**Flat transport AGV for heavy assembly halls**

**Who needs it, and why**
- Machine builders move part-built machines between stations by crane, and work below the crane stops each time.
- They want a low, flat platform vehicle that carries the machine without a driver. Their own maintenance staff look after it with hand tools.

**What it must do**
- Carry 10 t, centred, up and down slopes of 1%.
- Take our load frames: feet within 1.45 m across and 1.6 m along, and two sockets for upright pins Ø50 × 115, 1510 mm apart.
- Travel lengthwise, diagonally and sideways, and turn on the spot, at 0.4 m/s or more.
- Follow a floor line or an operator's pendant.
- Work 8 hours on a charge from our 48 V chargers.
- Stop within 0.6 m fully loaded on the slope, also when power fails.
- Keep toes out from under it on all sides.

**Limits**
- At most 5.3 m long, 2.1 m wide and 1.6 m high over everything.
- Loading surface no higher than 300 mm when set down.
- At most 3.5 t empty, for the hall crane.

**Where it works**
- Dry halls with smooth, sealed concrete. The coating takes 8 kN under any one rolling wheel.
- Compressed air at 6 bar is within 20 m of every point of the route.
- ISO 3691-4 for driverless trucks; EN 62485-3 for traction batteries.

**Volume and cost**
- 10 vehicles a year.
- Build cost up to €95,000 each.

**Who makes it**
- A steel fabricator with a small machine shop. Its cutting table takes 1.5 × 3 m and its press brake 3 m. There is no money for moulds or casting patterns.

---

**1. The floor rules out load wheels**
- I allow 3 t for the vehicle. With 10 t on it, 13 t weigh 127.5 kN.
- At 8 kN a wheel that means 16 load wheels, all swivelling for sideways travel and sharing the load exactly. Sixteen sprung, levelled wheels are too much mechanism for the cost aim.
- Air casters spread the load and slide in any direction. I use six of Ø500, rated 30 kN each. The drive wheels take about 13.6 kN, so the casters average (127.5 − 13.6)/6 = 19 kN.
- The load stands over the front and middle rows, whose casters I estimate at 25 to 27 kN. Four casters would average 28.5 kN, which leaves only 1.5 kN for uneven sharing.
- The air comes from the plant through a 25 m spring reel. An on-board compressor would get only the 0.3 kW that the battery has to spare, far too little for six films.

**2. Ride height for a change of slope**
- Height sensors sit 4450 mm apart. Where a 1% slope begins midway between them, the middle deviates by 4450/4 × 1% = 11 mm.
- The casters lift 32 mm, so I ride at 16. The middle pair then works between 5 and 27 mm.
- Landed, the frame stands on 16 steel pads and the membranes carry nothing.

**3. Two steered wheels, pressed down**
- A fixed differential pair can't travel sideways. Two identical driven and steered units, 3650 mm apart, give every required direction, and one design serves both ends.
- At 13 t, the slope (1.28 kN), 0.1 m/s² (1.3 kN) and film drag (about 0.1 kN) ask 1.35 kN a wheel, or 135 N m at a Ø200 wheel.
- A slewing ring above the wheel would stack 200 + 12 + 47 + 8 mm, plus 10 of travel and 5 of tread plate: 282. The remaining 18 mm can't hold 12 mm bolt heads with a 16 mm motor cable over them. So the wheel stands inside the ring.
- Each unit hangs on a folded 8 mm carrier that swings about two pins, 740 mm from the wheel. Two air springs at 5 bar, 310 mm from the pins, give 2 × 10.6 × 5/6 × 310/740 = 7.4 kN at the wheel. Afloat, the return springs take off 1.5 kN and the unit's own weight adds some: about 6.8 kN, to be measured.
- Driving then needs a friction of only 0.2.
- The wheel leans 1.2° afloat, so its polyurethane tyre is crowned.

**4. Drive chain**
- *Traction:* a 1 kW servo motor with a 32:1 gearbox is rated 72 N m at its output. A 2:1 toothed belt makes that 144 N m against 135, at 3000/64 = 47 rpm, or 0.49 m/s. The belt pulls 135/0.0713 = 1.9 kN.
- *Shaft and bearings:* the Ø35 shaft runs in two 6007 bearings. The harder loaded one carries about 4.9 kN, so (16/4.9)³ million turns last some 12,000 h at full speed. Wheel load bends the 42CrMo4 shaft with about 67 MPa at its keyway.
- *Steering:* a 400 W motor turns the ring through 10:1 and a 60:1 worm: 1.27 × 600 × about 0.3 = 230 N m, against an estimated 150, at 30°/s. The swing of ±92.5° lets a free cable loop replace a slip ring.

**5. While air is supplied, it stays afloat until it stands still**
- Dropping 13 t onto steel pads at speed would scar the floor. On a stop by button or power failure the brakes close first, and a pneumatic delay holds the air for 3 s.
- Each 5 N m motor brake gives 5 × 64/0.1 = 3.2 kN at the tyre. The preload valves are open at rest behind check valves, so the wheels stay pressed down without power.

**6. A frame of box sections under a 15 mm plate**
- Rails and cross beams are S355 box section, 200 × 100 × 8. With half the load in the middle of one beam and a landed span of 1.7 m, the stress is 49 kN × 1700/4 ÷ 220,000 mm³ = 95 MPa.
- The cable ways are bored at mid-height, where bending stress is lowest.
- The load plate is 1630 × 1800, too wide for the cutting table. It is made as two 900 mm halves, butt-welded over a beam. The side rub rails are two lengths each, to suit the brake.

**7. Toes and people**
- A 5 mm steel skirt ends 8 mm above the floor, 24 afloat. A rubber apron on it keeps dirt out.
- Two scanners look forward. Two more stand out across the rear corners, where each sees the rear end and a whole side. Steel hoods and soles stand out beyond them.

**8. Battery and air equipment in a rear cabinet**
- 48 V × 400 Ah = 19.2 kWh, of which lead-acid should give only 80%, or 15.4 kWh, against an estimated 1.6 kW × 8 h = 12.8 kWh. I choose lead-acid gel: lithium saves mass that the 3.5 t limit doesn't ask for, and costs more.
- A vented battery of this size would need 740 cm² of ventilation, and this sealed one needs less. The lower slots of the rear doors give 800 and the lid's rear end 830. A sealed partition keeps gas from the switchgear.
- The hose leaves above the doors through a fixed acetal trumpet with nothing that turns. The ball stop can nip a finger as the reel draws it home, so the rewind brake must be set to slow it.

**9. Making ten a year**
- Frame, carriers and cabinet: sawn sections and laser-cut, folded sheet, welded. Threads are cut after welding where position matters.
- Bearing seats, shafts and pins: turned or milled. Pivot bearings are spherical, so the lugs can be reamed before welding.
- Bought: casters, air springs, slewing drives, motors, wheels, belts, valves, reel, battery, scanners and controls.
- The front drive's power cables run on the left and its signals on the right, through sleeved holes in the beams.

**10. Assembly**
1. Weld the frame, test its air ways and paint it.
2. Build each drive on the bench, hang it in from below, then fit pins, return springs and caps.
3. Slide in the casters on their trays.
4. Lay hoses and cables. Bolt on the cabinet with eight M8 and fit it out.
5. Fit load plate, pins, tread plates, skirts and scanners.
6. Set the sensors and prove stops and lift under load.

**11. Service**
- A caster comes out after one skirt section (three screws) and two tray bolts.
- The front drive is reached under its tread plate, the rear one through the rear doors.
- Four M24 lifting threads lie under the tread plates.
- Hand tools do for this. The lid (52 kg), the hose reel (84 kg) and the battery (600 kg) also need the hall crane. To lower out a whole drive, the crane must first set the vehicle on stands.

**12. Check against the brief**
- **10 t, centred, 1% slope:** cross beams met at 95 MPa, with yield at 355. Traction to be tested: 144 N m stand against 135, which leaves out belt losses, the tyres' rolling drag and the drag of the skirts' new lower edge. These will likely take more than the 9 N m left, so the acceleration uphill must be set lower; steady climbing asks only 69. The rest of the frame, and the caster load of up to 27 of 30 kN, to be worked out and tested. An off-centre load must be lighter.
- **Load frames:** met; plate 1630 × 1800, pins as given.
- **Directions:** met, as both wheels steer 92.5° each way. **Speed:** met, 0.49 m/s.
- **Line and pendant:** sensors and sockets at both ends; to be tested.
- **8 h and 48 V:** met by calculation while the battery is new, 15.4 kWh against 12.8. Worn to 80% it gives 12.3, so it must be replaced sooner unless the measured draw is lower.
- **Stop in 0.6 m:** to be tested. At friction 0.4 and 6.4 kN a wheel, the least that the pressure switches let pass, 5.1 − 1.3 = 3.8 kN slow 13 t at 0.3 m/s²; with 0.2 s to react that is about 0.5 m. If the air supply itself fails, the pads touch after an estimated 0.8 s, before it stands, and will scrape. That stays open: an air receiver, which the model lacks, must be sized and added to keep it afloat until it stands.
- **Toes:** not met yet. The gap is 24 mm on the level, but 35 midway at the foot of a slope. That lets in the toe of a light shoe, and the skirt sinks on it as the frame lands. Before release, all skirts need a lower edge that follows the floor, tested for keeping toes out, for drag and for wear on the coating. The model still lacks this edge.
- **Size:** met; 4.79 × 1.88 m, 1.41 m high at full lift.
- **Loading surface:** met, 265 mm.
- **Mass:** about 3.0 t estimated; to be weighed.
- **8 kN a wheel:** about 6.8 + 3.2 × 96/740 = 7.2 kN when braking crosswise, or 7.4 if it lands meanwhile; to be tested.
- **Air within 20 m:** the hose is 25 m; to be tried. It leaves 2.3 m behind the vehicle's middle, so with the outlet ahead 2.7 m remain for the drop, the way round the vehicle and the last turns on the drum. The routes must be checked for this, or a longer hose fitted. The reel has no level wind, so hose may pile up on one side.
- **ISO 3691-4:** to be tested. **EN 62485-3:** vent area met.
- **€95,000:** not costed; to be priced before release. Plant air, lead-acid, catalogue drives and one drive design used twice serve it.
- **Table and brake limits:** met by the split plate (1.63 × 0.9 m) and rub rails (2.28 m). No part made here needs a mould or pattern.

design.py (build123d, millimetres) builds the pieces and their assembly, and ends with product, the parts list, where each made piece names the folder of its shop programs. Its other words: bodies: what moves as one, the first standing still; joins: how the copies of a body hold; joints: a tree, each at 0 in the pose drawn; stops: copies that meet at the end of a range; loops: pins that close a linkage; couples: gears, screws, belts and cables; rolls: how it runs on the floor; springs: their two ends; cables: drawn only; order: each copy with the way it comes from, and how far; show: about six seconds of the product at work; along: threaded on before the wire is fixed; carries: the load of its use; yearly: how many are made in a year; spec: the ratings, loads, sizes and flows of such a product; drives: what moves each axis; tools: tool points with their payload. Part 1 of 5:

FILE: design.py
"""Flat platform transport AGV: six air casters carry it, two steered wheels drive it.

x runs across, y from the open front end to the cabinet, z up. It is drawn landed on its rest pads.
"""

import math

from build123d import *
from build123d.topology.shape_core import SkipClean


# ---- Frame
WIDTH, LENGTH, DECK, UNDER = 1800, 4550, 250, 50
HALF = WIDTH / 2
BEAM_W, BEAM_H, BEAM_WALL, BEAM_R = 100, DECK - UNDER, 8, 12  # box section 200 x 100 x 8
INNER = HALF - BEAM_W  # inner face of a side rail
RAIL_X = HALF - BEAM_W / 2
END_T = 10
BEAM_YS = (800, 1300, 1700, 2100, 2600, 3250, 3750)  # cross beams
TURNED_BEAMS = BEAM_YS[3:5]  # these have their load plate row toward the front
BEAM_ROW = 25  # screw rows to each side of a beam's middle
DECK_SCREW, CABINET_HOLE = 8, 10  # load plate and cabinet: one diameter of thread in the beams' wall; ISO 273 coarse
LANE_Z, LANE_HOLE = 150, 40  # ways through the cross beams
POWER_X, SIGNAL_X, HOSE_XS = -70, 70, (190, 250, 130)  # hoses of the front, middle and rear casters
TUBE_H, TUBE_WALL, TUBE_R = 60, 6, 9  # lighter box sections
END_TUBE_W, CABINET_BEAM_Y = 80, 3555
LIFT_THREAD, LIFT_H, LIFT_YS = 24, 50, (720, 3330)  # under the tread plates, for hoist rings that lift (12 kN each at the rear) or lash it
RUB_Z, RUB_OUT, RUB_FACE, RUB_T, RUB_LENGTH = 190, 20, 46, 3, 994
RUB_LAND = RUB_T * math.sin(math.radians(45))
RUB_BASE = RUB_FACE + 2 * (RUB_OUT - RUB_LAND)
CORNER_X = 830  # where the rub rail starts again beside a scanner

# ---- Steel skirts, which keep toes out, and the rubber aprons on them
SKIRT_T, SKIRT_LOW, SKIRT_TOP, SKIRT_SCREW_Z = 5, 8, 118, 107  # afloat the steel ends 24 over the floor, too low for a shoe
APRON_T, APRON_LOW, APRON_TOP = 3, 5, 62
STRIP_Z, STRIP_H, STRIP_T, STRIP_HOLE = 39, 20, 4, 4.8  # ISO 273 coarse for M4
END_SKIRT_SCREWS, END_STRIP_SCREWS = (-810, -650, -235, 235, 650, 810), tuple(425 * k for k in range(-2, 3))
SECTION, BUTT_GAP = (LENGTH + 2 * SKIRT_T) / 3, 1  # before each caster, skirt, apron and strip come off as one after three screws
SECTIONS, SECTION_SCREWS, SECTION_STRIP_SCREWS = (-SECTION, 0, SECTION), (-600, 0, 600), (-690, -230, 230, 690)

# ---- Deck
TREAD_W, TREAD_T = 1780, 5
FRONT_TREAD, REAR_TREAD = (2, 796), (2604, 3548)
LUG_L, LUG_W, LUG_H, LUG_PITCH = 36, 6, 1.5, 65
LOAD_W, LOAD_T, LOAD_YS = 1630, 15, BEAM_YS[0:5:2]  # two halves, butt welded, to fit the laser's table
LOAD_SCREW_XS, TREAD_SCREW_XS = (-700, -250, 250, 700), (-600, -200, 200, 600)
PIN_D, PIN_H, PIN_X, PIN_Y = 50, 115, 755, 2525
PIN_THREAD, PIN_PITCH, PIN_STUD, PIN_SPIGOT = 24, 3, 40, 26  # it is located by the plate, and screwed into a nut welded under it
PIN_SPANNER = (6, 8, 30)  # holes for a pin spanner: diameter, depth and distance
FRONT_TREAD_SCREWS = [(s * RAIL_X, y) for s in (-1, 1) for y in (50, 400, 750)] + [(x, BEAM_YS[0] - BEAM_ROW) for x in TREAD_SCREW_XS]
REAR_TREAD_SCREWS = [(s * RAIL_X, y) for s in (-1, 1) for y in (2660, 3075, 3490)] + [(x, y) for x in TREAD_SCREW_XS for y in (BEAM_YS[4] + BEAM_ROW, CABINET_BEAM_Y - BEAM_ROW)]
LOAD_SCREWS = [[(x, y + BEAM_ROW) for y in BEAM_YS[:2] for x in LOAD_SCREW_XS], [(x, y - BEAM_ROW) for y in TURNED_BEAMS for x in LOAD_SCREW_XS]]

# ---- Fittings on the end plates
SCANNER_X, SCANNER_Z, SCANNER_W, SCANNER_HEAD, SCANNER_OUT = 738, 174, 90, 70, 52
SCANNER_PLATE = (180, 110, 4)
SCANNER_PLATE_SCREWS = [(x, y) for x in (-70, 70) for y in (-34, 34)]
SCANNER_SCREWS, POCKET, PLUG_HOLE = [(x, y) for x in (-32, 32) for y in (-30, 30)], (104, 88), 20
CORNER_SCANNER, SHELF_T, SHELF_Z = (HALF + 2, -100, 146), 6, 185  # a rear scanner's axis: its fan runs along the rear end, and along the side under the rub rail
LEVELLING = 1  # degrees each way in the slots of scanner plate and seat, by which a scanner's fan is set level
# A hood and a sole on the frame stand out beyond each rear scanner all round, and their post stands in its blind quarter
GUARD_T, GUARD_OUT, GUARD_R, SOLE_Z, SOLE_GAP = 12, (942, 150), 30, 78, SKIRT_T + 2
POST_X, POST_T, POST_OUT = 632, 20, 95
SOCKET_X, RESET_X, FITTING_Z, RESET_PLATE = -548, 584, 195, (66, 54, 2)
PANEL_HOLE, SOCKET_THREAD = 22.5, 32  # standard hole of 22 mm controls

# ---- Air casters, about a caster's axis with x outward
CASTER_X, CASTER_YS, CASTER_D, CASTER_HUB = 550, (1050, 2350, 3500), 500, 120
CASTER_LIFT, FLOAT = 32, 16  # it rides at half their lift: the middle pair needs 27 at the foot of a slope of 1 %, and 5 on its crest
SEAT_T, SEAT_L, SEAT_IN, SEAT_OUT = 12, 600, -270, 330
SEAT_Z = UNDER - SEAT_T
TRAY_T, TRAY_W, TRAY_PLAY, TRAY_LOW = 4, 550, 1.5, 10
TRAY_TOP = SEAT_Z - TRAY_PLAY
CASTER_TOP = TRAY_TOP - TRAY_T
GUIDE, GUIDE_T, GUIDE_PLAY = 25, 3, 4  # the tray runs clear of the bend
PAD, TRAY_BOLT_Z, CORNER_PAD_Y = 60, 19, 60
PAD_X, PAD_Y = SEAT_OUT - PAD / 2, (SEAT_L + PAD) / 2
PORT_Y, PORT_D, SEAT_PORT, SEAL_D, SEAL_T = 130, 25, 36, 66, 6.5  # the seal's lip is bent down by 1 landed and 2.5 afloat
SEAT_BEVEL, SEAT_SLOPE = 3, 15  # it leads the lip under the seat
DAMPER_H, DAMPER_L = 80, 400
INLET_Z = UNDER + DAMPER_H / 2
R1, R34, R12, R14, G18 = (33.25, 2.309), (26.44, 1.814), (20.96, 1.814), (13.16, 1.337), (9.73, 0.907)  # pipe threads; R to ISO 7-1, tapered and put in with sealant
G34, G114 = R34, (41.91, 2.309)  # parallel, to ISO 228-1
WELD_SOCKETS = {R1: (40, 20, 17), R34: (32, 17, 15), R12: (27, 15, 13), R14: (18, 11, 10)}  # half sockets to EN 10241: outside, length, and how far a fitting goes in
UNIONS = {R12: (G34, 27, 32, 16, 45), R1: (G114, 46, 50, 25, 56)}  # flat-faced unions: the nut's thread, flats of body and nut, bore and length
UNION_BODY, UNION_NUT, UNION_SEAT = 8, (10, 28), 20  # from the socket's face: the nipple's hexagon, the nut, and the gasket

# ---- Drive unit, about the steering axis with +y toward the cross beam
WHEEL_Y, WHEEL_D, WHEEL_W, SHAFT_D, STEER = 450, 200, 80, 35, 92.5
AXLE_Z = WHEEL_D / 2
PIVOT_X, PIVOT_Z, PIVOT_D, LUG_T = -740, 80, 20, 20
# The carrier swings on two spherical plain bearings GE 20 to ISO 12240-1: each finds its own pin, so the lugs are reamed before they are welded in
JOINT_D, JOINT_W, JOINT_BALL, JOINT_BALL_W, JOINT_PLAY = 35, 12, 29, 16, 1
JOINT_SEAT, JOINT_Z = JOINT_D - 0.012, JOINT_PLAY + JOINT_BALL_W / 2  # M7; its middle, from the lug
HOUSING_SPIGOT, HOUSING_FLANGE, HOUSING_L, HOUSING_LIP, HOUSING_CIRCLE, CHEEK_GAP = 45, 80, 16, 30, 64, JOINT_Z - JOINT_W / 2
WHEEL_UP, WHEEL_DOWN = 10, 35
CARRIER_T, CARRIER_R, CARRIER_Z, CARRIER_XS, CARRIER_YS = 8, 10, 20, (-782, 270), (-215, 275)
CARRIER_TOP, CARRIER_MID = CARRIER_Z + CARRIER_T, sum(CARRIER_YS) / 2
CHEEK_TOP, CHEEK_STEPS = 122, ((-698, -650, 100), (-260, -170, 68))  # from the pivot it slopes down under the stringer, then under the wheel plate: from x, to x, and the new height
LUG_YS = (CARRIER_YS[0] + CARRIER_T + CHEEK_GAP, CARRIER_YS[1] - CARRIER_T - CHEEK_GAP)  # outer faces of the pivot lugs
PIVOT_L, PIVOT_HEAD, KEEPER, LEAD_IN = 19, (48, 5), 17.5, 0.5  # a pin's length beyond its lug, its head, and the screw over it that keeps it
RING_BORE, RING_RACE, RING_MODULE, RING_TEETH, RING_ZS, INNER_TOP = 246, 305, 6.3, 60, (44, 76), 68
RING_TIP = RING_MODULE * (RING_TEETH + 2) / 2
INNER_BOLT_CIRCLE, OUTER_BOLT_CIRCLE, RING_THREAD, RING_COUNTERBORE = 275, 334, 24, (20, 13)
# The slewing drive stands on a turned ring, 1 over the sheet; the wheel's load presses the ring's flange against the carrier from below
SEAT_RING_D, SEAT_RING_BORE, SEAT_RING_T, SEAT_HUB, SEAT_CIRCLE = 340, 220, 20, 296, 322
SEAT_RING_Z, RING_SEAT = CARRIER_Z - 8, CARRIER_TOP + 1
WORM_Y, WORM_Z, WORM_D, WORM_END, WORM_BOX = 213.4, 60, 36, 100, (64, 60)
STEER_MOTOR_SCREWS = [(y, z) for y in (-37, 37) for z in (-20, 20)]
STEER_MOTOR_L, STEER_FLANGE, STEER_FLANGE_T, STEER_PLUG_X = 225, (86, 60), 8, -300
PLATE_T, PLATE_D, EAR_W, EAR_L = 12, 370, 100, 252
PLATE_TOP = RING_ZS[1] + PLATE_T
SPACER, SPACER_D, PULLEY_W, BELT_W, BELT_PITCH, BELT_T = 6, 42, 45, 36, 8, 2.7  # the belt pulls 1.9 kN rated and 3.4 kN at peak, and bears 5
BIG_TEETH, SMALL_TEETH, PITCH_LINE = 56, 28, 0.7
BIG_R, SMALL_R = (n * BELT_PITCH / (2 * math.pi) - PITCH_LINE for n in (BIG_TEETH, SMALL_TEETH))
PULLEY_X = WHEEL_W / 2 + SPACER
BEARING_D, BEARING_W, BLOCK_LIP, BLOCK_T, BLOCK_BOSS, BLOCK_L, BLOCK_H = 62, 14, 3, 24, 80, 172, 24  # seat of a 6007 bearing
SEAT_D, SHAFT_FIT, BLOCK_FLOAT = BEARING_D - 0.006, SHAFT_D + 0.008, 0.3  # K7 and k5; the pulley's bearing stands this far off its lip
BEARING_XS = (-WHEEL_W / 2 - SPACER, PULLEY_X + PULLEY_W + SPACER)  # inner faces of the two bearings
BLOCK_BOLT_Y, BLOCK_DOWEL_Y, BLOCK_FILLET, LIP_BORE = 62, 78, 8.5, 54
DOWEL_SLOT = (7, 6.05)  # one dowel places a block, and the other only clocks it, in a slot
BLOCK_XS = (BEARING_XS[0] + BLOCK_LIP - BLOCK_T / 2, BEARING_XS[1] - BLOCK_LIP - BLOCK_FLOAT + BLOCK_T / 2)
CLIP_XS = (BEARING_XS[0] - BEARING_W - 1.6, BEARING_XS[1] + BEARING_W)  # DIN 471 grooves, 33 x 1.6
SHAFT_XS = (CLIP_XS[0] - 4.4, CLIP_XS[1] + 6)
KEY_W, KEY_H, KEY_DEEP, KEYS = 10, 8, 5, ((0, 50), (PULLEY_X + PULLEY_W / 2, 40))  # DIN 6885 keys: middle and length
MOTOR_Y, MOTOR_Z, MOTOR_FACE, MOTOR_PILOT, MOTOR_CIRCLE, MOTOR_SHAFT = -151, 165, 32, 50, 72, 20  # for a belt of 672
GEARBOX_D, GEARBOX_L, MOTOR_W, MOTOR_L = 90, 100, 80, 165
MOTOR_PLUG_D, MOTOR_PLUG_XS, MOTOR_PLUG_Z = 26, (-213, -170), 222  # an angled M23 plug on top of the motor
MOTOR_PLATE_TOP, ARM_T, ARM_SCREWS = 215, 3, [(MOTOR_FACE + PLATE_T / 2, y) for y in (-160, -118)]
ARM_D, ARM_AT, ARM_EDGE, ARM_TIE_X, ARM_HOLE = 300, (-10, -45), -70, -130, 4.8  # the cable arm's round blade, its straight edge and the tie on its tongue; ISO 273 coarse for M4
LOOP_AT, LOOP_BOW = (0, 215), (150, 70)  # the fixed end of the traction cable's loop, and its bow with the wheel straight; 620 long between its ties, it bends at 6 diameters or more
MOTOR_FOOT_T, MOTOR_FOOT_XS, MOTOR_FOOT_YS, TAKE_UP = 8, (-40, MOTOR_FACE), (-236, -117), 10  # the motor slides in its foot's slots to tension the belt
MOTOR_FOOT_BOLTS = [(x, y) for x in (-22, 12) for y in (-216, -136)]
TENSION_LUG, TENSION_AT = (22, 20, 8), (MOTOR_FACE + PLATE_T / 2, -250, PLATE_TOP + 10)  # the screw that draws it back, at its head
STOP_Y, STOP_T, BUFFER_X, STEEL_STOP_X, LIMIT_X, BUFFER_H = 77, 12, 242, 221, 200, 15  # the buffer is met at 92.8 degrees, steel at 93.7, with the switch 1.5 clear
STOP_Z = RING_ZS[1] + PLATE_T / 2
STRINGER_X, STRINGER_W, STRINGER_T, STRINGER_R, STRINGER_Z = 430, 160, 8, 15, UNDER + TUBE_H
STRINGER_YS = (END_T - WHEEL_Y, BEAM_YS[0] - BEAM_W / 2 - WHEEL_Y)
STRINGER_FLOOR = STRINGER_Z + STRINGER_T
BELLOWS_YS, ROD_YS = (CARRIER_MID - 97, CARRIER_MID + 97), (CARRIER_MID - 211, CARRIER_MID + 211)
SPRING_BAR, BAR_SCREWS = (120, 452, 20), [(x - STRINGER_X, CARRIER_MID + y) for x in (-32, 32) for y in (-165, 165)]
BAR_TOP = CARRIER_TOP + SPRING_BAR[2]
KEY_WINDOW, KEY_WINDOW_AT = (260, 60), (10, 190)  # a key reaches the air springs' screws through it
BELLOWS_D, BELLOWS_TOP_D, BELLOWS_SCREW, TEE_Z, TUBE_WAY = 190, 140, 40, 138, (180, 190)
SPRING_D, SPRING_WIRE, SPRING_COILS, SPRING_FITTED, SPRING_FREE = 64, 8, 6, 102, 139  # 40 N/mm; the pair lifts 1.3 times the unit's weight
CAP_T, CAP_SPIGOT, CAP_L, ROD_L, ROD_HOLE = 6, 46, 76, 215, 20
ROD_BUFFER = (13, 36, 10)  # bore, outside and thickness; bonded under each cap, it meets the stringer when the wheel is 36 down, and takes up the carrier's tilt
STOP_NUT_Z = STRINGER_Z - 5  # its flange meets the stringer when the wheel is 12 up
HEIGHT_X, HEIGHT_Z, HEIGHT_L = 660, UNDER + 2, 70  # height sensors look at the floor from the end tubes
TRAVEL_AT, TRAVEL_Z = (48, CARRIER_MID + 200), 76  # one more in the stringer looks at the spring bar, and tells how far the wheel is down
HUB_Y, HUB_Z, HUB_SCREW, HUB_PITCH = -180, 185, 82, 24
LINE_Y, LINE_SCREW_X, LINE_Z, LINE_T = END_T + END_TUBE_W - WHEEL_Y, 60, 32, 3

# ---- Cabinet
CAB_HALF, CAB_BOLT_X = 888, 835
CAB_YS, CAB_TOP, SHEET, FLOOR_T, RETURN, TOP_FLANGE = (3550, 4535), 1230, 2.5, 5, 40, 36
FLOOR = DECK + FLOOR_T
CAB_MID, CAB_DEPTH = sum(CAB_YS) / 2, CAB_YS[1] - CAB_YS[0]
CABINET_BOLTS = [(s * CAB_BOLT_X, CAB_MID + y) for s in (-1, 1) for y in (-380, 0, 380)] + [(x, CABINET_BEAM_Y + BEAM_ROW) for x in (-420, 420)]
LID_HALF, LID_LOW, LID_SHOULDER, LID_TOP, LID_OVER = 900, 1226, 1265, 1375, 4
LID_BEVEL = LID_TOP - LID_SHOULDER
LEDGE_W, LEDGE_T, LID_SCREW_X, LID_SCREW_YS = 50, 6, 865, (-350, 0, 350)
LID_EYES, LID_PAD = [(x, CAB_MID + y) for x in (-750, 750) for y in (-460, 460)], (50, 50, 12)  # M10 for eye bolts, shut flush: the lid weighs 52 kg
BLANK_AT, BLANK_D = (CAB_YS[0] + 22, 280), 16  # plugged hole in the right side, y and z
BEVEL_STOP_Y, BEVEL_LAMP_Y, DISPLAY_Y, DISPLAY = 3670, 4380, 3930, (300, 104, 8)
DISPLAY_SCREWS = [(x, y) for x in (-142, 142) for y in (-42, 42)]
DOOR_T, DOOR_DEEP, DOOR_GAP, DOOR_LAP, SEAL_FREE = 2, 15, 1, 22, 16
SIDE_DOOR, SIDE_DOOR_Z, SIDE_HINGES = (880, 910), 755, (-307.5, -102.5, 102.5, 307.5)
REAR_DOOR, REAR_DOOR_Z, REAR_HINGES, REAR_DOOR_GAP = (595, 770), 665, (-300, 300), 3
HINGE_D, HINGE_L, HINGE_PIN, HINGE_LIFT, HINGE_OFF, LOCK_IN, LOCK_D = 14, 80, 8, 29, 7.5, 50, 19
SWING, STAY_PIN, STAY_IN, STAY_L = 110, 200, 23, 320  # a stay on the sill stops each door: its pin along the door and behind the hinge line, and its arm
STAY_RAIL_T, STAY_ARM_W, STAY_ARM_ZS, STAY_TAB_T, STAY_STUD = 3, 20, (6, 14), 8, 8
STAY_PIN_D, STAY_PIN_L, STAY_GROOVE = 10, 13, (9.6, STAY_ARM_ZS[1] + STAY_TAB_T + 0.6, 1.1)  # riveted in the arm, with a groove to DIN 471; 200 N on the door's edge bend it with 70 MPa
REAR_STOP, REAR_LAMP, ISOLATOR, CHARGER, AERIAL, HOSE_OUT = (750, 1050), (750, 1150), (-750, 640), (-750, 480), (-810, 950), (230, 1172)  # x and z on the rear wall
# The hose leaves over the doors, so that it sags into the scanners' plane only behind their fields.
# Hanging down or pulled to any side, it slides in a trumpet that bends it at a radius of 128; nothing there turns
GUIDE_BORE, GUIDE_D, GUIDE_NECK, GUIDE_CIRCLE, GUIDE_THREAD = 38, 60, (100, 6), 80, 20
GUIDE_BEND, GUIDE_RIM, GUIDE_LIP = 110, (236, 12), 8

# ---- Inside the cabinet; y and z on the partitions, x and y on the floor
PARTITION_X, PARTITION_T = 600, 5
PANEL_X = PARTITION_X + PARTITION_T
DROP_Y = 3644
FLOOR_WAYS = [(x, DROP_Y) for x in (POWER_X, SIGNAL_X, *HOSE_XS, *(-x for x in HOSE_XS))]
LEFT_WAYS = [(3612, 380), (3612, 450)]
HOSE_WINDOW, TUBE_SLOT = [(3620, 360), (4010, 360), (4010, 470), (3720, 625), (3620, 625)], (3890, 665, 260, 36)
# Battery and reel stand on two bearers; under them the rear doors and an opening in the floor lead to the rear drive
CROSS_BAR, MULLION, BEARER_YS, BEARER_TOP, HEADER_Z = (40, 60, 4, 6), (20, 40, 2.5, 4), (3910, 4350), 600, 1105
SERVICE_OPENING, SERVICE_YS = 1160, (3820, 4485)
# The left partition shuts the battery's gas off from the switchgear: it is sealed to the lid, and leads pass it in glands and a cable entry
SEAL_GAP, SEAL_BULB, SEAL_LEG = 8, (12, 10), 8
PARTITION_TOPS = (LID_TOP - SHEET - SEAL_GAP, CAB_TOP - 10)
GLAND_Z, GLAND_THREAD, ENTRY_AT, ENTRY, ENTRY_LEADS = 1290, 25, (3600, 1296), (40, 96), range(4, 17)
LEAD_Z, LEAD_PITCH, LEAD_STAGGER = CAB_TOP + 6, 6, 8  # under the lid each lead has a level of its own
BATTERY, BATTERY_AT, BATTERY_POSTS = (520, 820, 590), (-295, 4065), ((-190, 295), (-190, 355))
BATTERY_TRAY_T, BATTERY_RIM, BATTERY_PLAY = 3, 40, 3
POST_H, POST_THREAD, TERMINAL_FUSE_H = 15, 20, 28  # the battery's posts over its case, and the fuse on the plus post
# Two bars hold the battery down on four rods, which stand in bars on edge along the tray; 20 N m on a nut give 10 kN, and 90 MPa in either bar
CLAMP, CLAMP_PAD, CLAMP_YS, CLAMP_ROD_L, CLAMP_THREAD = (40, 20), (30, BATTERY[1], 50), (-230, 230), 600, 20
CLAMP_ROD_X = (BATTERY[0] + CLAMP_PAD[0]) / 2 + BATTERY_PLAY + BATTERY_TRAY_T
CONNECTOR_AT, CONNECTOR, CONNECTOR_POLES, CONNECTOR_SCREWS = (4430, 1050), (82, 100, 34), 44, (5, 35)  # battery connector to DIN 43589, behind the left door
CONNECTOR_NOSE, CONNECTOR_PLUG_L = 35, 70
BATTERY_TOP = BEARER_TOP + BATTERY_TRAY_T + BATTERY[2]
REEL_AT, REEL_Z, REEL_D, REEL_W = (230, sum(BEARER_YS) / 2), 975, 680, 280
REEL_BOLT_X, REEL_BOLT_Y, BEARER = 185, 220, (30, 480, 15)
REEL_BOLTS = [(s * REEL_BOLT_X, t * REEL_BOLT_Y) for s in (-1, 1) for t in (-1, 1)]
RAIL_AT, RAIL_L, RAIL_SCREWS = (4020, 1070), 720, (-345, 0, 345)
MODULES = {"Vehicle controller": (3770, 150), "Safety controller": (3905, 90), "Radio": (3988, 45), "Converter": (4075, 70), "Terminal strip": (4235, 200)}  # y and width
MODULE_H, MODULE_DEEP, TERMINAL_DEEP = 100, 100, 60
SERVO_YS, SERVO_Z, SERVO, SERVO_PLUGS = (3720, 3830, 3940, 4050), 790, (70, 190, 110), (-70, -35, 0, 35, 70)
BOARD_AT, BOARD, BOARD_HOLES, STANDOFF = (4260, 790), (150, 90, 1.6), [(x, y) for x in (-70, 0, 70) for y in (-40, 40)], 10
BOARD_R, BOARD_EDGE, BOARD_INLET_X, BOARD_INPUTS_X = 2, 38, -45, 35  # rows of terminal blocks
BOARD_OUTPUTS = {"Contactor": -54, "Dump valve": -36, "Front preload": -18, "Rear preload": 18, "Front brake": 36, "Rear brake": 54}
FUSE_AT, CONTACTOR_AT, BUS_AT, POWER_SCREW = (4380, 500), (4220, 500), (3960, 500), 45
CHARGE_FUSE_AT, CONVERTER_FUSE_AT, PRECHARGE_AT = (FUSE_AT[0], 630), (CONTACTOR_AT[0], 630), (4100, 615)
AIR_OUT, AIR_Z, MANIFOLD, MANIFOLD_YS, MANIFOLD_END = 60, 950, 50, (3650, 4120), 10
AIR_X, FOOT_SCREW_Z, FOOT_SLOT = PANEL_X + AIR_OUT, 50, 10  # the manifold slides in its feet's slots to wherever the taper threads leave the union
REGULATOR_YS, PRELOAD_YS, RELIEF_Y, PRESSURE_SWITCH_Y = tuple(3697 + 75 * k for k in range(6)), (3772, 3922), 3997, 4072
SERVICE_L, DUMP_W, VALVE_ATS, VALVE_SCREW, CHECK_L, SUPPLY_CHECK_L = 86, 70, ((3850, 1150), (4000, 1150)), 24, 40, 70
UNION_Y = MANIFOLD_YS[1] + MANIFOLD_END + WELD_SOCKETS[R1][1]
SERVICE_Y = UNION_Y + UNIONS[R1][-1]
ELBOW_Y = SERVICE_Y + 3 * SERVICE_L + 35

# ---- Standard screws: clearance hole, and head sizes to ISO 4762, ISO 7380, ISO 10642, ISO 4032 and ISO 10511
CLEAR = {3: 3.4, 4: 4.5, 5: 5.5, 6: 6.6, 8: 9, 10: 11, 12: 13.5}
PITCH = {3: 0.5, 4: 0.7, 5: 0.8, 6: 1, 8: 1.25, 10: 1.5, 12: 1.75, 24: 3}
CAP_HEAD = {3: (5.5, 2.5), 4: (7, 3), 5: (8.5, 4), 6: (10, 5), 8: (13, 6), 10: (16, 8), 12: (18, 10)}
BUTTON_HEAD = {4: (7.6, 2.2, 2.5), 5: (9.5, 2.75, 3), 6: (10.5, 3.3, 4)}
SUNK_KEY, SUNK_HEAD = {4: 2.5, 6: 4, 8: 5, 10: 6, 12: 8}, 2.24
NUT, LOCK_NUT = {4: (7, 3.2), 5: (8, 4.7), 6: (10, 5.2), 10: (16, 8.4), 12: (18, 10.8), 24: (36, 21.5)}, {4: 5, 5: 6.2, 10: 11.4, 12: 14.4}

PX, NX, PY, NY, PZ, NZ = (1, 0, 0), (-1, 0, 0), (0, 1, 0), (0, -1, 0), (0, 0, 1), (0, 0, -1)
CUT, ON_BASE = Mode.SUBTRACT, (Align.CENTER, Align.CENTER, Align.MIN)


# ======== Features


def facing(point, way, x_dir=None):
    """The place at a point whose z looks along way."""
    return Location(Plane(origin=point, x_dir=x_dir, z_dir=way))


def around(diameter, count, start=0):
    return [(diameter / 2 * math.cos(a), diameter / 2 * math.sin(a)) for a in (math.radians(start + 360 * k / count) for k in range(count))]


def block(xs, ys, zs, mode=Mode.ADD):
    with Locations((sum(xs) / 2, sum(ys) / 2, sum(zs) / 2)):
        Box(abs(xs[1] - xs[0]), abs(ys[1] - ys[0]), abs(zs[1] - zs[0]), mode=mode)


def both(size):
    return (-size / 2, size / 2)


def bosses(d, length, points, way=PZ, mode=Mode.ADD):
    with Locations(*[facing(p, way) for p in points]):
        Cylinder(d / 2, length, align=ON_BASE, mode=mode)


def holes(d, depth, points, way=NZ):
    bosses(d, depth, points, way, CUT)


def sunk_holes(size, depth, points, way=NZ):
    """Clearance holes, countersunk for ISO 10642."""
    holes(CLEAR[size], depth, points, way)
    with Locations(*[facing(p, way) for p in points]):
        Cone(SUNK_HEAD * size / 2, size / 2, (SUNK_HEAD - 1) * size / 2, align=ON_BASE, mode=CUT)


def plate(width, height, thickness, radius=0, plane=Plane.XY, mode=Mode.ADD):
    with BuildSketch(plane) as outline:
        RectangleRounded(width, height, radius) if radius else Rectangle(width, height)
    extrude(outline.sketch, amount=thickness, dir=plane.z_dir, mode=mode)


def prism(points, thickness, plane=Plane.XY, radius=0, mode=Mode.ADD):
    with BuildSketch(plane) as outline:
        with BuildLine():
            Polyline(*points, close=True)
        make_face()
        if radius:
            fillet(outline.vertices(), radius)
    extrude(outline.sketch, amount=thickness, dir=plane.z_dir, mode=mode)


def turned(points, radius=0, mode=Mode.ADD):
    """A profile of (radius, z), revolved about z."""
    with BuildSketch(Plane.XZ) as profile:
        with BuildLine():
            Polyline(*points, close=True)
        make_face()
        if radius:
            fillet(profile.vertices().filter_by(lambda v: v.X > 0), radius)
    revolve(profile.sketch, Axis.Z, mode=mode)


def hexagon(flats, height, plane=Plane.XY, mode=Mode.ADD):
    with BuildSketch(plane) as outline:
        RegularPolygon(flats / 2, 6, major_radius=False)
    extrude(outline.sketch, amount=height, dir=plane.z_dir, mode=mode)


def box_section(width, height, wall, radius, length, plane):
    plate(width, height, length, radius, plane)
    plate(width - 2 * wall, height - 2 * wall, length, radius - wall, plane, CUT)


def folded(outside, thickness, radius, length, plane):
    """Sheet folded along the corners of its outside, which run anticlockwise; radius is that inside the bends."""
    points = [Vector(p) for p in outside]
    normals = [Vector(-(b - a).Y, (b - a).X).normalized() for a, b in zip(points, points[1:])]
    inside = [p + (m + n) * (thickness / (1 + m.dot(n))) for p, m, n in zip(points, [normals[0], *normals], [*normals, normals[-1]])]
    with BuildSketch(plane) as section:
        Polygon(*points, *inside[::-1], align=None)
        for corners, r in ((points, radius + thickness), (inside, radius)):
            fillet([section.vertices().sort_by_distance(corner)[0] for corner in corners[1:-1]], r)
    extrude(section.sketch, amount=length, dir=plane.z_dir)


def across(x):
    """The plane at x on which sketches are drawn in y and z."""
    return Plane.YZ.offset(x)


def along(y):
    """The plane at y on which sketches are drawn in x and z; it extrudes toward the front."""
    return Plane.XZ.offset(-y)


def level(z, x=0, y=0):
    return Plane(origin=(x, y, z))


def hatch(y, x, z):
    """The plane at y, with its origin at x and z; it extrudes toward the front."""
    return Plane(origin=(x, y, z), x_dir=PX, z_dir=NY)


def side(x, y, z):
    """The plane at x, with its origin at y and z; it extrudes toward +x."""
    return Plane(origin=(x, y, z), x_dir=PY, z_dir=PX)


# ======== Frame


def side_rail(hand):
    """Right (1) or left (-1) rail, about its own middle line."""
    with BuildPart() as rail:
        box_section(BEAM_W, BEAM_H, BEAM_WALL, BEAM_R, LENGTH - 2 * END_T, hatch(LENGTH - END_T, 0, DECK - BEAM_H / 2))
        holes(6, BEAM_WALL, [(hand * BEAM_W / 2, LENGTH / 2 + middle + y, SKIRT_SCREW_Z) for middle in SECTIONS for y in SECTION_SCREWS], (-hand, 0, 0))
        holes(6, BEAM_WALL, [(0, y, DECK) for x, y in FRONT_TREAD_SCREWS + REAR_TREAD_SCREWS if x == RAIL_X])
        holes(DECK_SCREW, BEAM_WALL, [(hand * (x - RAIL_X), y, DECK) for x, y in CABINET_BOLTS if x == CAB_BOLT_X])
    return rail.part


def make_left_rail():
    return side_rail(-1)


def make_right_rail():
    return side_rail(1)


def make_cross_beam():
    with BuildPart() as beam:
        box_section(BEAM_W, BEAM_H, BEAM_WALL, BEAM_R, 2 * INNER, side(-INNER, 0, DECK - BEAM_H / 2))
        holes(DECK_SCREW, BEAM_WALL, [(x, BEAM_ROW, DECK) for x in LOAD_SCREW_XS])
        holes(6, BEAM_WALL, [(x, -BEAM_ROW, DECK) for x in TREAD_SCREW_XS])
        holes(LANE_HOLE, BEAM_W, [(s * x, -BEAM_W / 2, LANE_Z) for s in (-1, 1) for x in (SIGNAL_X, *HOSE_XS[:2])], PY)
    return beam.part


def make_end_tube():
    with BuildPart() as tube:
        box_section(END_TUBE_W, TUBE_H, TUBE_WALL, TUBE_R, 2 * INNER, side(-INNER, 0, UNDER + TUBE_H / 2))
        holes(6, TUBE_WALL, [(s * LINE_SCREW_X, END_TUBE_W / 2, UNDER + TUBE_H / 2) for s in (-1, 1)], NY)
        holes(12, TUBE_WALL, [(x, 0, UNDER + TUBE_H) for x in both(2 * HEIGHT_X)])
        holes(14, TUBE_WALL, [(x, 0, UNDER) for x in both(2 * HEIGHT_X)], PZ)
    return tube.part


def make_cabinet_beam():
    with BuildPart() as beam:
        box_section(BEAM_W, TUBE_H, BEAM_WALL, BEAM_R, 2 * INNER, side(-INNER, 0, DECK - TUBE_H / 2))
        for d, screws in ((6, REAR_TREAD_SCREWS), (DECK_SCREW, CABINET_BOLTS)):
            holes(d, BEAM_WALL, [(x, y - CABINET_BEAM_Y, DECK) for x, y in screws if abs(x) < INNER and abs(y - CABINET_BEAM_Y) < BEAM_W / 2])
    return beam.part


def make_end_plate():
    with BuildPart() as end:
        plate(WIDTH, BEAM_H, END_T, BEAM_R, hatch(END_T, 0, DECK - BEAM_H / 2))
        for x in both(2 * SCANNER_X):
            plate(*POCKET, END_T, 6, hatch(END_T, x, SCANNER_Z), CUT)
            holes(6, END_T, [(x + u, 0, SCANNER_Z + v) for u, v in SCANNER_PLATE_SCREWS], PY)
        holes(6, END_T, [(x, 0, SKIRT_SCREW_Z) for x in END_SKIRT_SCREWS], PY)
        holes(SOCKET_THREAD + 0.5, END_T, [(SOCKET_X, 0, FITTING_Z)], PY)
        holes(PANEL_HOLE, END_T, [(RESET_X, 0, FITTING_Z)], PY)
    return end.part


RUB_OUTLINE = [(RUB_LAND, -RUB_BASE / 2), (RUB_OUT, -RUB_FACE / 2), (RUB_OUT, RUB_FACE / 2), (RUB_LAND, RUB_BASE / 2)]
RUB_SOLID = [(0, -RUB_BASE / 2), *RUB_OUTLINE, (0, RUB_BASE / 2)]


def rub_rail(length):
    """Along x, standing out toward +y."""
    with BuildPart() as rail:
        folded(RUB_OUTLINE, RUB_T, RUB_T, length, across(-length / 2))
    return rail.part


def make_end_rub_rail():
    return rub_rail(RUB_LENGTH)


def make_side_rub_rail():  # two lengths a side, butt welded, to fit the brake
    return rub_rail(LENGTH / 2)


def make_rub_rail_cap():
    with BuildPart() as cap:
        prism(RUB_SOLID, RUB_T, across(-RUB_T / 2))
    return cap.part


def make_corner_block():
    """The rub rail's return round a corner; it lies on z = 0, with the frame's side at x = 0."""
    with BuildPart() as corner:
        prism([(CORNER_X - HALF, -RUB_BASE / 2), *RUB_OUTLINE, (CORNER_X - HALF, RUB_BASE / 2)], RUB_OUT)
        prism([(y, out) for out, y in RUB_SOLID], HALF - CORNER_X + RUB_OUT, across(CORNER_X - HALF), mode=Mode.INTERSECT)
    return corner.part


def make_stringer():
    with BuildPart() as stringer:
        w = STRINGER_W / 2
        folded([(-w, DECK), (-w, STRINGER_Z), (w, STRINGER_Z), (w, DECK)], STRINGER_T, STRINGER_R, STRINGER_YS[1] - STRINGER_YS[0], along(STRINGER_YS[1]))
        holes(36, STRINGER_T, [(0, y, STRINGER_FLOOR) for y in BELLOWS_YS])  # air springs' inlets
        holes(CLEAR[8], STRINGER_T, [(0, y + s * BELLOWS_SCREW, STRINGER_FLOOR) for y in BELLOWS_YS for s in (-1, 1)])
        holes(ROD_HOLE, STRINGER_T, [(0, y, STRINGER_FLOOR) for y in ROD_YS])
        holes(12, STRINGER_T, [(*TRAVEL_AT, STRINGER_FLOOR)])
        holes(LANE_HOLE, STRINGER_W, [(-w, *TUBE_WAY)], PX)
        plate(*KEY_WINDOW, STRINGER_T, 15, side(-w, *KEY_WINDOW_AT), CUT)
        holes(5, STRINGER_T, [(w, HUB_Y + s * HUB_SCREW, HUB_Z) for s in (-1, 1)], NX)
    return stringer.part


def make_pivot_lug():
    with BuildPart() as lug:
        root = -INNER - PIVOT_X
        prism([(root, -6), (-25, -24), (24, -24), (24, 24), (root, 80)], LUG_T, along(LUG_T / 2))
        fillet(lug.edges().filter_by(Axis.Y).group_by(Axis.X)[-1], 20)
        holes(PIVOT_D, LUG_T, [(0, -LUG_T / 2, 0)], PY)
        chamfer(lug.edges(Select.LAST).filter_by(GeomType.CIRCLE), LEAD_IN)
        holes(6, LUG_T, [(0, -LUG_T / 2, KEEPER)], PY)
    return lug.part


def make_lifting_block():
    with BuildPart() as boss:
        block(both(PAD), both(PAD), (-LIFT_H, 0))
        holes(LIFT_THREAD, LIFT_H, [(0, 0, 0)])
    return boss.part


def guard_plate(gap):
    """So far behind the rear end plate. Its slant leads a door post from the side rub rail round the scanner."""
    (x, y), inner = GUARD_OUT, POST_X - POST_T
    with BuildPart() as guard:
        prism([(inner, -gap), (HALF + RUB_OUT, -gap), (x, -0.4 * y), (x, -y), (CORNER_X, -y), (inner, -POST_OUT - 10)], GUARD_T, level(-GUARD_T / 2))
        fillet(guard.edges().filter_by(Axis.Z).filter_by(lambda e: e.center().Y < -gap - 1 and e.center().X > POST_X), GUARD_R)
        fillet(guard.edges().filter_by(Axis.Z).group_by(Axis.X)[0].sort_by(Axis.Y)[0], 6)
    return guard.part


def make_scanner_hood():
    return guard_plate(0)


def make_scanner_sole():
    return guard_plate(SOLE_GAP)


def make_guard_post():
    """It hangs the sole from hood and end plate, clear of the skirt."""
    low, step, top = SOLE_Z + GUARD_T, SKIRT_TOP + 8, DECK - GUARD_T
    with BuildPart() as post:
        prism([(0, top), (-POST_OUT, top), (-POST_OUT, low), (-SOLE_GAP, low), (-SOLE_GAP, step), (0, step)], POST_T, across(-POST_T / 2))
    return post.part


# ======== Air casters


def make_caster_seat():
    with BuildPart() as seat:
        block((SEAT_IN, SEAT_OUT), both(SEAT_L), (SEAT_Z, UNDER))
        prism([(SEAT_OUT - SEAT_BEVEL / math.tan(math.radians(SEAT_SLOPE)), SEAT_Z), (SEAT_OUT, SEAT_Z), (SEAT_OUT, SEAT_Z + SEAT_BEVEL)], SEAT_L, along(SEAT_L / 2), mode=CUT)
        holes(SEAT_PORT, SEAT_T, [(0, PORT_Y, UNDER)])  # with room for an airtight weld to the damping tube
    return seat.part


def make_damping_tube():
    """Its ends are welded airtight to the cross beams."""
    with BuildPart() as tube:
        box_section(BEAM_W, DAMPER_H, TUBE_WALL, TUBE_R, DAMPER_L, hatch(DAMPER_L / 2, 0, INLET_Z))
        holes(PORT_D, TUBE_WALL, [(0, PORT_Y, UNDER)], PZ)
        holes(20, TUBE_WALL, [(-BEAM_W / 2, 0, INLET_Z)], PX)
    return tube.part


def weld_socket(thread):
    outside, length, _ = WELD_SOCKETS[thread]
    with BuildPart() as socket:
        bosses(outside, length, [(0, 0, 0)])
        holes(thread[0], length, [(0, 0, length)])
    return socket.part


def pipe_end(thread, way=NZ):
    """A fitting's male thread."""
    bosses(thread[0], WELD_SOCKETS[thread][2], [(0, 0, 0)], way)


GUIDE_L = SEAT_OUT - SEAT_IN - 20


def make_tray_guide():
    with BuildPart() as guide:
        folded([(0, GUIDE), (0, 0), (GUIDE, 0)], GUIDE_T, GUIDE_T, GUIDE_L, across(-GUIDE_L / 2))
    return guide.part


def make_rest_pad():
    with BuildPart() as pad:
        block(both(PAD), both(PAD), (0, UNDER))
        holes(6, 14, [(PAD / 2, 0, TRAY_BOLT_Z)], NX)
        holes(5, 18, [(PAD / 2, 0, TRAY_BOLT_Z)], NX)
    return pad.part


def make_caster_tray():
    bend, w, runner = 2 * TRAY_T, TRAY_W / 2, SEAT_Z - GUIDE + GUIDE_T
    back, front = SEAT_IN + 10, SEAT_OUT + TRAY_T
    with BuildPart() as tray:
        folded([(w, runner), (w, TRAY_TOP), (-w, TRAY_TOP), (-w, runner)], TRAY_T, TRAY_T, front - 2 * bend - back, across(back))
        folded([(front, TRAY_LOW), (front, TRAY_TOP), (back, TRAY_TOP)], TRAY_T, TRAY_T, TRAY_W - 2 * bend - 12, along(w - bend - 6))
        block((SEAT_OUT, front), both(2 * PAD_Y + 24), (TRAY_LOW, TRAY_TOP - bend - 1))  # ears for the two bolts
        with BuildSketch(across(SEAT_OUT)):
            with Locations(*[(y, TRAY_BOLT_Z) for y in both(2 * PAD_Y)]):
                SlotCenterToCenter(2 * TRAY_PLAY, 7, rotation=90)  # it is bolted while the caster presses it on its seat
        extrude(amount=TRAY_T, mode=CUT)
        holes(CLEAR[10], TRAY_T, [(0, 0, TRAY_TOP)])
        holes(SEAL_D + 2, TRAY_T, [(0, PORT_Y, TRAY_TOP)])
    return tray.part


def make_inlet_seal():
    """The air gets under its lip, and presses it on the seat."""
    bore, r, lip = PORT_D / 2 + 1.5, SEAL_D / 2, SEAT_PORT / 2 + 3
    with BuildPart() as seal:
        turned([(bore, 0), (r, 0), (r, 2.5), (lip + 3, SEAL_T), (lip, SEAL_T), (lip, SEAL_T - 1), (r - 4, 1.5), (bore, 1.5)])
    return seal.part


HUB_LOW = 4


def make_caster_back():
    r, hub, top = CASTER_D / 2, CASTER_HUB / 2, CASTER_TOP
    with BuildPart() as back:
        turned([(0, HUB_LOW), (hub, HUB_LOW), (hub, top - 2), (r - 2, top - 2), (r - 2, 8), (r, 8), (r, top - 2), (r - 2, top), (0, top)])
        holes(26, 10, [(0, 0, top)])  # room for the tray's nut
        sunk_holes(10, top, [(0, 0, HUB_LOW)], PZ)
        holes(PORT_D, 2, [(0, PORT_Y, top)])
    return back.part


def make_caster_membrane():
    outer, inner, top, wall = CASTER_D / 2 - 2.2, CASTER_HUB / 2 + 0.2, CASTER_TOP - 2, 2
    with BuildPart() as membrane:
        turned([(inner, top), (inner, 6), (150, 0), (215, 0), (outer - 10, 3), (outer, 13), (outer, top), (outer - wall, top), (outer - wall, 14),
                (outer - 11, 3 + wall), (215, wall), (150, wall), (inner + wall, 6 + wall), (inner + wall, top)])
        holes(8, 10, [(x, y, 10) for x, y in around(200, 4, 45)])  # air leaves here to form the film
    return membrane.part


BARB_L = 32


def barb(bore, z):
    """A hose tail along z."""
    r = bore / 2
    turned([(0, z), (r, z), (r, z + 14), (r + 0.6, z + 14), (r, z + 22), (r + 0.6, z + 22), (r - 0.6, z + BARB_L), (0, z + BARB_L)])


TAIL_X, TAIL_L = BEAM_W / 2 + WELD_SOCKETS[R34][1], 10 + BARB_L


def make_hose_tail():
    with BuildPart() as tail:
        hexagon(32, 10)
        pipe_end(R34)
        barb(19, 10)
        holes(15, 2 * TAIL_L, [(0, 0, TAIL_L)])
    return tail.part


# ======== Drive unit

INNER_BOLTS, OUTER_BOLTS = around(INNER_BOLT_CIRCLE, 8, 22.5), around(OUTER_BOLT_CIRCLE, 6)
SEAT_SCREWS = [(x, y) for x, y in around(SEAT_CIRCLE, 12, 15) if y < 0 or abs(x) > WORM_END]  # none under the worm
MOTOR_SCREWS, HOUSING_SCREWS = around(MOTOR_CIRCLE, 4, 45), around(HOUSING_CIRCLE, 4, 45)


def make_carrier():
    (x0, x1), (y0, y1), ((ear, ear_end, high), (step, step_end, low)) = CARRIER_XS, CARRIER_YS, CHEEK_STEPS
    with BuildPart() as carrier:
        folded([(y0, CHEEK_TOP), (y0, CARRIER_Z), (y1, CARRIER_Z), (y1, CHEEK_TOP)], CARRIER_T, CARRIER_R, x1 - x0, across(x0))
        prism([(ear, CHEEK_TOP), (ear_end, high), (step, high), (step_end, low), (x1, low), (x1, CHEEK_TOP)], y1 - y0, along(y1), mode=CUT)
        holes(SEAT_HUB + 1, CARRIER_T, [(0, 0, CARRIER_TOP)])
        holes(CLEAR[8], CARRIER_T, [(x, y, CARRIER_TOP) for x, y in SEAT_SCREWS])
        plate(170, 330, CARRIER_T, 40, level(CARRIER_Z, -630, CARRIER_MID), CUT)
        sunk_holes(10, CARRIER_T, [(x, y, CARRIER_Z) for x, y in BAR_SCREWS], PZ)
        holes(HOUSING_SPIGOT + 0.4, y1 - y0, [(PIVOT_X, y0, PIVOT_Z)], PY)
        holes(8, y1 - y0, [(PIVOT_X + x, y0, PIVOT_Z + z) for x, z in HOUSING_SCREWS], PY)
    return carrier.part


# (radius, z) from the pilot, which centres the slewing drive, to the flange
PILOT_R, PILOT_TOP = RING_BORE / 2 - 0.05, SEAT_RING_Z + SEAT_RING_T
SEAT_RING_PROFILE = [(PILOT_R - LEAD_IN, PILOT_TOP), (PILOT_R, PILOT_TOP - LEAD_IN), (PILOT_R, RING_SEAT), (SEAT_HUB / 2 - LEAD_IN, RING_SEAT), (SEAT_HUB / 2, RING_SEAT - LEAD_IN), (SEAT_HUB / 2, CARRIER_Z), (SEAT_RING_D / 2, CARRIER_Z)]


def seat_ring_blank():
    with BuildPart() as blank:
        bosses(SEAT_RING_D, SEAT_RING_T, [(0, 0, SEAT_RING_Z)])
        holes(SEAT_RING_BORE, SEAT_RING_T, [(0, 0, PILOT_TOP)])
    return blank.part


def make_seat_ring():
    with BuildPart() as seat:
        add(seat_ring_blank())
        turned([*SEAT_RING_PROFILE, (SEAT_RING_D / 2, PILOT_TOP)], mode=CUT)
        holes(12, SEAT_RING_T, [(x, y, SEAT_RING_Z) for x, y in INNER_BOLTS], PZ)
        holes(8, SEAT_RING_T, [(x, y, SEAT_RING_Z) for x, y in SEAT_SCREWS], PZ)
    return seat.part


def make_spring_bar():
    """It carries the air springs' pistons and the rods, and stays in the frame when the carrier is lowered out."""
    with BuildPart() as bar:
        plate(*SPRING_BAR, 6, level(CARRIER_TOP, -STRINGER_X, CARRIER_MID))
        holes(12, SPRING_BAR[2], [(-STRINGER_X, y, BAR_TOP) for y in ROD_YS + BELLOWS_YS])
        holes(10, SPRING_BAR[2], [(x, y, BAR_TOP) for x, y in BAR_SCREWS])
    return bar.part

def make_stop_plate():
    """Upright, along x from the steering axis."""
    with BuildPart() as stop:
        prism([(LIMIT_X - 14, CARRIER_TOP), (BUFFER_X + 18, CARRIER_TOP), (BUFFER_X + 18, STOP_Z + 14), (LIMIT_X - 14, STOP_Z + 14)], STOP_T, along(STOP_T / 2))
        holes(6, STOP_T, [(BUFFER_X, -STOP_T / 2, STOP_Z)], PY)
        holes(12, STOP_T, [(x, -STOP_T / 2, STOP_Z) for x in (LIMIT_X, STEEL_STOP_X)], PY)
    return stop.part


def make_buffer():
    with BuildPart() as buffer:
        turned([(0, -10), (3, -10), (3, 0), (10, 0), (10, BUFFER_H - 2), (8, BUFFER_H), (0, BUFFER_H)])
    return buffer.part


SWITCH_L = 45


def barrel_sensor(length):
    """Its sensing face lies on z = 0; M12 x 1."""
    with BuildPart() as sensor:
        turned([(0, 0), (5.5, 0), (6, 0.5), (6, length - 8), (4.5, length - 8), (4.5, length), (0, length)])
    return sensor.part


def make_switch_nut():
    with BuildPart() as nut:
        hexagon(17, 4)
        holes(12, 4, [(0, 0, 4)])
    return nut.part


# (radius, z) from the spigot's end, which lies flush with the inside of the cheek; the two lips hold the carrier between its lugs
HOUSING_PROFILE = [(HOUSING_SPIGOT / 2 - LEAD_IN, 0), (HOUSING_SPIGOT / 2, LEAD_IN), (HOUSING_SPIGOT / 2, CARRIER_T), (HOUSING_FLANGE / 2, CARRIER_T), (HOUSING_FLANGE / 2, HOUSING_L - LEAD_IN), (HOUSING_FLANGE / 2 - LEAD_IN, HOUSING_L)]
HOUSING_BORE = [(JOINT_SEAT / 2 + LEAD_IN, 0), (JOINT_SEAT / 2, LEAD_IN), (JOINT_SEAT / 2, JOINT_W), (HOUSING_LIP / 2, JOINT_W), (HOUSING_LIP / 2, HOUSING_L)]


def make_pivot_housing():
    with BuildPart() as housing:
        turned([*HOUSING_PROFILE, *HOUSING_BORE[::-1]])
        holes(CLEAR[8], HOUSING_L - CARRIER_T, [(x, y, HOUSING_L) for x, y in HOUSING_SCREWS])
    return housing.part


def make_joint_outer_ring():
    """About the ball's middle, as the inner ring."""
    with BuildPart() as race:
        with Locations((0, 0, -JOINT_W / 2)):
            add(ring(PIVOT_D, JOINT_D, JOINT_W, 0.6))
        Sphere(JOINT_BALL / 2 + 0.03, mode=CUT)
    return race.part


def make_joint_inner_ring():
    with BuildPart() as ball:
        Sphere(JOINT_BALL / 2)
        Cylinder(JOINT_BALL, JOINT_BALL_W, mode=Mode.INTERSECT)
        Cylinder(PIVOT_D / 2, JOINT_BALL_W, mode=CUT)
    return ball.part


# (radius, z) from the tip to the head; the lug's outer face is z = 0. It has 0.06 of play in lug and bearing, and is drawn by hand.
PIVOT_R, HEAD_R, HEAD_Z = PIVOT_D / 2 - 0.03, PIVOT_HEAD[0] / 2, -LUG_T - PIVOT_HEAD[1]
PIVOT_PROFILE = [(PIVOT_R - 1, PIVOT_L), (PIVOT_R, PIVOT_L - 1), (PIVOT_R, -LUG_T), (HEAD_R, -LUG_T), (HEAD_R, HEAD_Z + 0.5), (HEAD_R - 0.5, HEAD_Z)]


def grooved(profile, grooves=()):
    """A solid of revolution from its outside profile, with grooves of (diameter, z, width)."""
    turned([(0, profile[0][1]), *profile, (0, profile[-1][1])])
    rim = max(r for r, z in profile) + 1
    for d, z, width in grooves:
        turned([(d / 2, z), (rim, z), (rim, z + width), (d / 2, z + width)], mode=CUT)


def make_pivot_pin():
    with BuildPart() as pin:
        grooved(PIVOT_PROFILE)
        holes(CLEAR[6], PIVOT_HEAD[1], [(KEEPER, 0, -LUG_T)])
    return pin.part


def circlip(groove, thickness, back, lug):
    r = groove / 2
    with BuildPart() as ring:
        with BuildSketch():
            with Locations((0, 0.2 * back)):
                Circle(r + 0.8 * back)
            with Locations((0, -r - lug / 2 + 1)):
                Rectangle(12, lug + 2)
            Circle(r, mode=CUT)
            with Locations((0, -r)):
                Rectangle(4, 4 * lug, mode=CUT)
            with Locations((-4, 0.3 - r - lug / 2), (4, 0.3 - r - lug / 2)):
                Circle(1, mode=CUT)
        extrude(amount=thickness)
    return ring.part


def make_slewing_housing():
    """Inner ring and worm housing of the slewing drive."""
    with BuildPart() as housing:
        bosses(RING_RACE - 0.4, INNER_TOP - RING_SEAT, [(0, 0, RING_SEAT)])
        block(both(2 * WORM_END), (RING_BORE / 4, WORM_Y + WORM_BOX[0] / 2), (WORM_Z - WORM_BOX[1] / 2, RING_ZS[0] - 4))
        plate(*WORM_BOX, 2 * WORM_END, 14, side(-WORM_END, WORM_Y, WORM_Z))
        plate(*STEER_FLANGE, 14, 6, side(-WORM_END, WORM_Y, WORM_Z))
        bosses(52, 8, [(WORM_END, WORM_Y, WORM_Z)], PX)
        bosses(7, 12, [(0, WORM_Y + 10, WORM_Z + WORM_BOX[1] / 2)])  # grease nipple
        turned([(RING_RACE / 2 - 0.2, RING_ZS[0] - 2), (RING_TIP + 2, RING_ZS[0] - 2), (RING_TIP + 2, DECK), (RING_RACE / 2 - 0.2, DECK)], mode=CUT)
        holes(RING_BORE, INNER_TOP, [(0, 0, INNER_TOP)])
        holes(WORM_D + 0.2, 2 * WORM_END - 8, [(-WORM_END, WORM_Y, WORM_Z)], PX)
        holes(CLEAR[12], INNER_TOP, [(x, y, INNER_TOP) for x, y in INNER_BOLTS])
        holes(*RING_COUNTERBORE, [(x, y, INNER_TOP) for x, y in INNER_BOLTS])
        holes(5, 14, [(-WORM_END, WORM_Y + y, WORM_Z + z) for y, z in STEER_MOTOR_SCREWS], PX)
    return housing.part


def make_slewing_ring():
    root, step = RING_TIP - 2.2 * RING_MODULE, 2 * math.pi / RING_TEETH
    teeth = [(r * math.cos(step * (k + f)), r * math.sin(step * (k + f))) for k in range(RING_TEETH) for r, f in ((root, -0.36), (RING_TIP, -0.13), (RING_TIP, 0.13), (root, 0.36))]
    with BuildPart() as ring:
        prism(teeth, RING_ZS[1] - RING_ZS[0], level(RING_ZS[0]))
        holes(RING_RACE, RING_ZS[1], [(0, 0, RING_ZS[1])])
        holes(12, RING_THREAD, [(x, y, RING_ZS[1]) for x, y in OUTER_BOLTS])
    return ring.part


def keyed(d, key, rise, zs, mode=Mode.ADD):
    """A round along z with a key (or keyway) toward +y."""
    bosses(d, zs[1] - zs[0], [(0, 0, zs[0])], PZ, mode)
    block(both(key), (0, d / 2 + rise), zs, mode)


def make_worm():
    """Along z from the housing's flange; its thread is drawn at the root."""
    with BuildPart() as worm:
        bosses(WORM_D, 2 * WORM_END - 12.2, [(0, 0, 4)])
        keyed(14, 5, 2.3, (4, 34), CUT)
    return worm.part


def servo_body(width, zs):
    """A servo motor's ribbed body with its encoder cap, along z."""
    plate(width, width, zs[1] - zs[0] - 22, width / 7, level(zs[0] + 22))
    plate(width - 6, width - 6, 22, width / 5, level(zs[0]))
    with Locations(*[Location((0, 0, sum(zs) / 2 + 15), (0, 0, a)) * Pos(width / 2, y, 0) for a in (0, 90, 180, 270) for y in (-width / 5, 0, width / 5)]):
        Box(3, 4, (zs[1] - zs[0]) * 0.5, mode=CUT)


def make_steering_motor():
    """Its flange lies on z = 0, the shaft points to +z, the plug to +y."""
    with BuildPart() as motor:
        servo_body(60, (-STEER_MOTOR_L, -85))
        bosses(58, 85, [(0, 0, 0)], NZ)
        plate(*STEER_FLANGE, STEER_FLANGE_T, 6, level(-STEER_FLANGE_T))
        bosses(WORM_D + 0.1, 3, [(0, 0, 0)])
        bosses(20, 18, [(0, 28, STEER_PLUG_X + WORM_END)], PY)
        holes(14.2, 23, [(0, 0, 3)])
        holes(CLEAR[5], STEER_FLANGE_T, [(y, z, 0) for y, z in STEER_MOTOR_SCREWS])
    return motor.part


def make_steering_output():
    with BuildPart() as shaft:
        bosses(14, 52, [(0, 0, -20)])
        block(both(5), (0, 9), (7, 30))
    return shaft.part


def make_wheel_plate():
    with BuildPart() as base:
        bosses(PLATE_D, PLATE_T, [(0, 0, RING_ZS[1])])
        plate(EAR_W, EAR_L, PLATE_T, 4, level(RING_ZS[1], 0, -EAR_L / 2))
        left, right = -WHEEL_W / 2 - 3, PULLEY_X + PULLEY_W + 3
        plate(right - left, WHEEL_D + 24, PLATE_T, 6, level(RING_ZS[1], (left + right) / 2), CUT)  # wheel, pulley and belt
        plate(BLOCK_XS[1] - BLOCK_XS[0] + BLOCK_T + 4, 98, PLATE_T, 6, level(RING_ZS[1], sum(BLOCK_XS) / 2), CUT)  # the blocks' bosses
        holes(CLEAR[12], PLATE_T, [(x, y, PLATE_TOP) for x, y in OUTER_BOLTS])
        holes(10, PLATE_T, [(x, s * BLOCK_BOLT_Y, PLATE_TOP) for x in BLOCK_XS for s in (-1, 1)])
        holes(10, PLATE_T, [(x, y, PLATE_TOP) for x, y in MOTOR_FOOT_BOLTS])
        holes(6, PLATE_T, [(x, s * BLOCK_DOWEL_Y, PLATE_TOP) for x in BLOCK_XS for s in (-1, 1)])
    return base.part


MOTOR_PLATE_YS = (MOTOR_Y - 50, MOTOR_Y + 45)


def make_motor_plate():
    (y0, y1), face = MOTOR_PLATE_YS, MOTOR_FACE + PLATE_T
    with BuildPart() as upright:
        prism([(y0, PLATE_TOP), (y1, PLATE_TOP), (y1, MOTOR_PLATE_TOP), (y0 + 16, MOTOR_PLATE_TOP), (y0, MOTOR_PLATE_TOP - 16)], PLATE_T, across(MOTOR_FACE))
        holes(MOTOR_PILOT + 0.4, PLATE_T, [(face, MOTOR_Y, MOTOR_Z)], NX)
        sunk_holes(6, PLATE_T, [(face, MOTOR_Y + y, MOTOR_Z + z) for y, z in MOTOR_SCREWS], NX)
        holes(6, 18, [(TENSION_AT[0], y0, TENSION_AT[2])], PY)
        holes(5, 21, [(TENSION_AT[0], y0, TENSION_AT[2])], PY)
        holes(4, 11, [(x, y, MOTOR_PLATE_TOP) for x, y in ARM_SCREWS])
        holes(3.3, 13, [(x, y, MOTOR_PLATE_TOP) for x, y in ARM_SCREWS])
    return upright.part
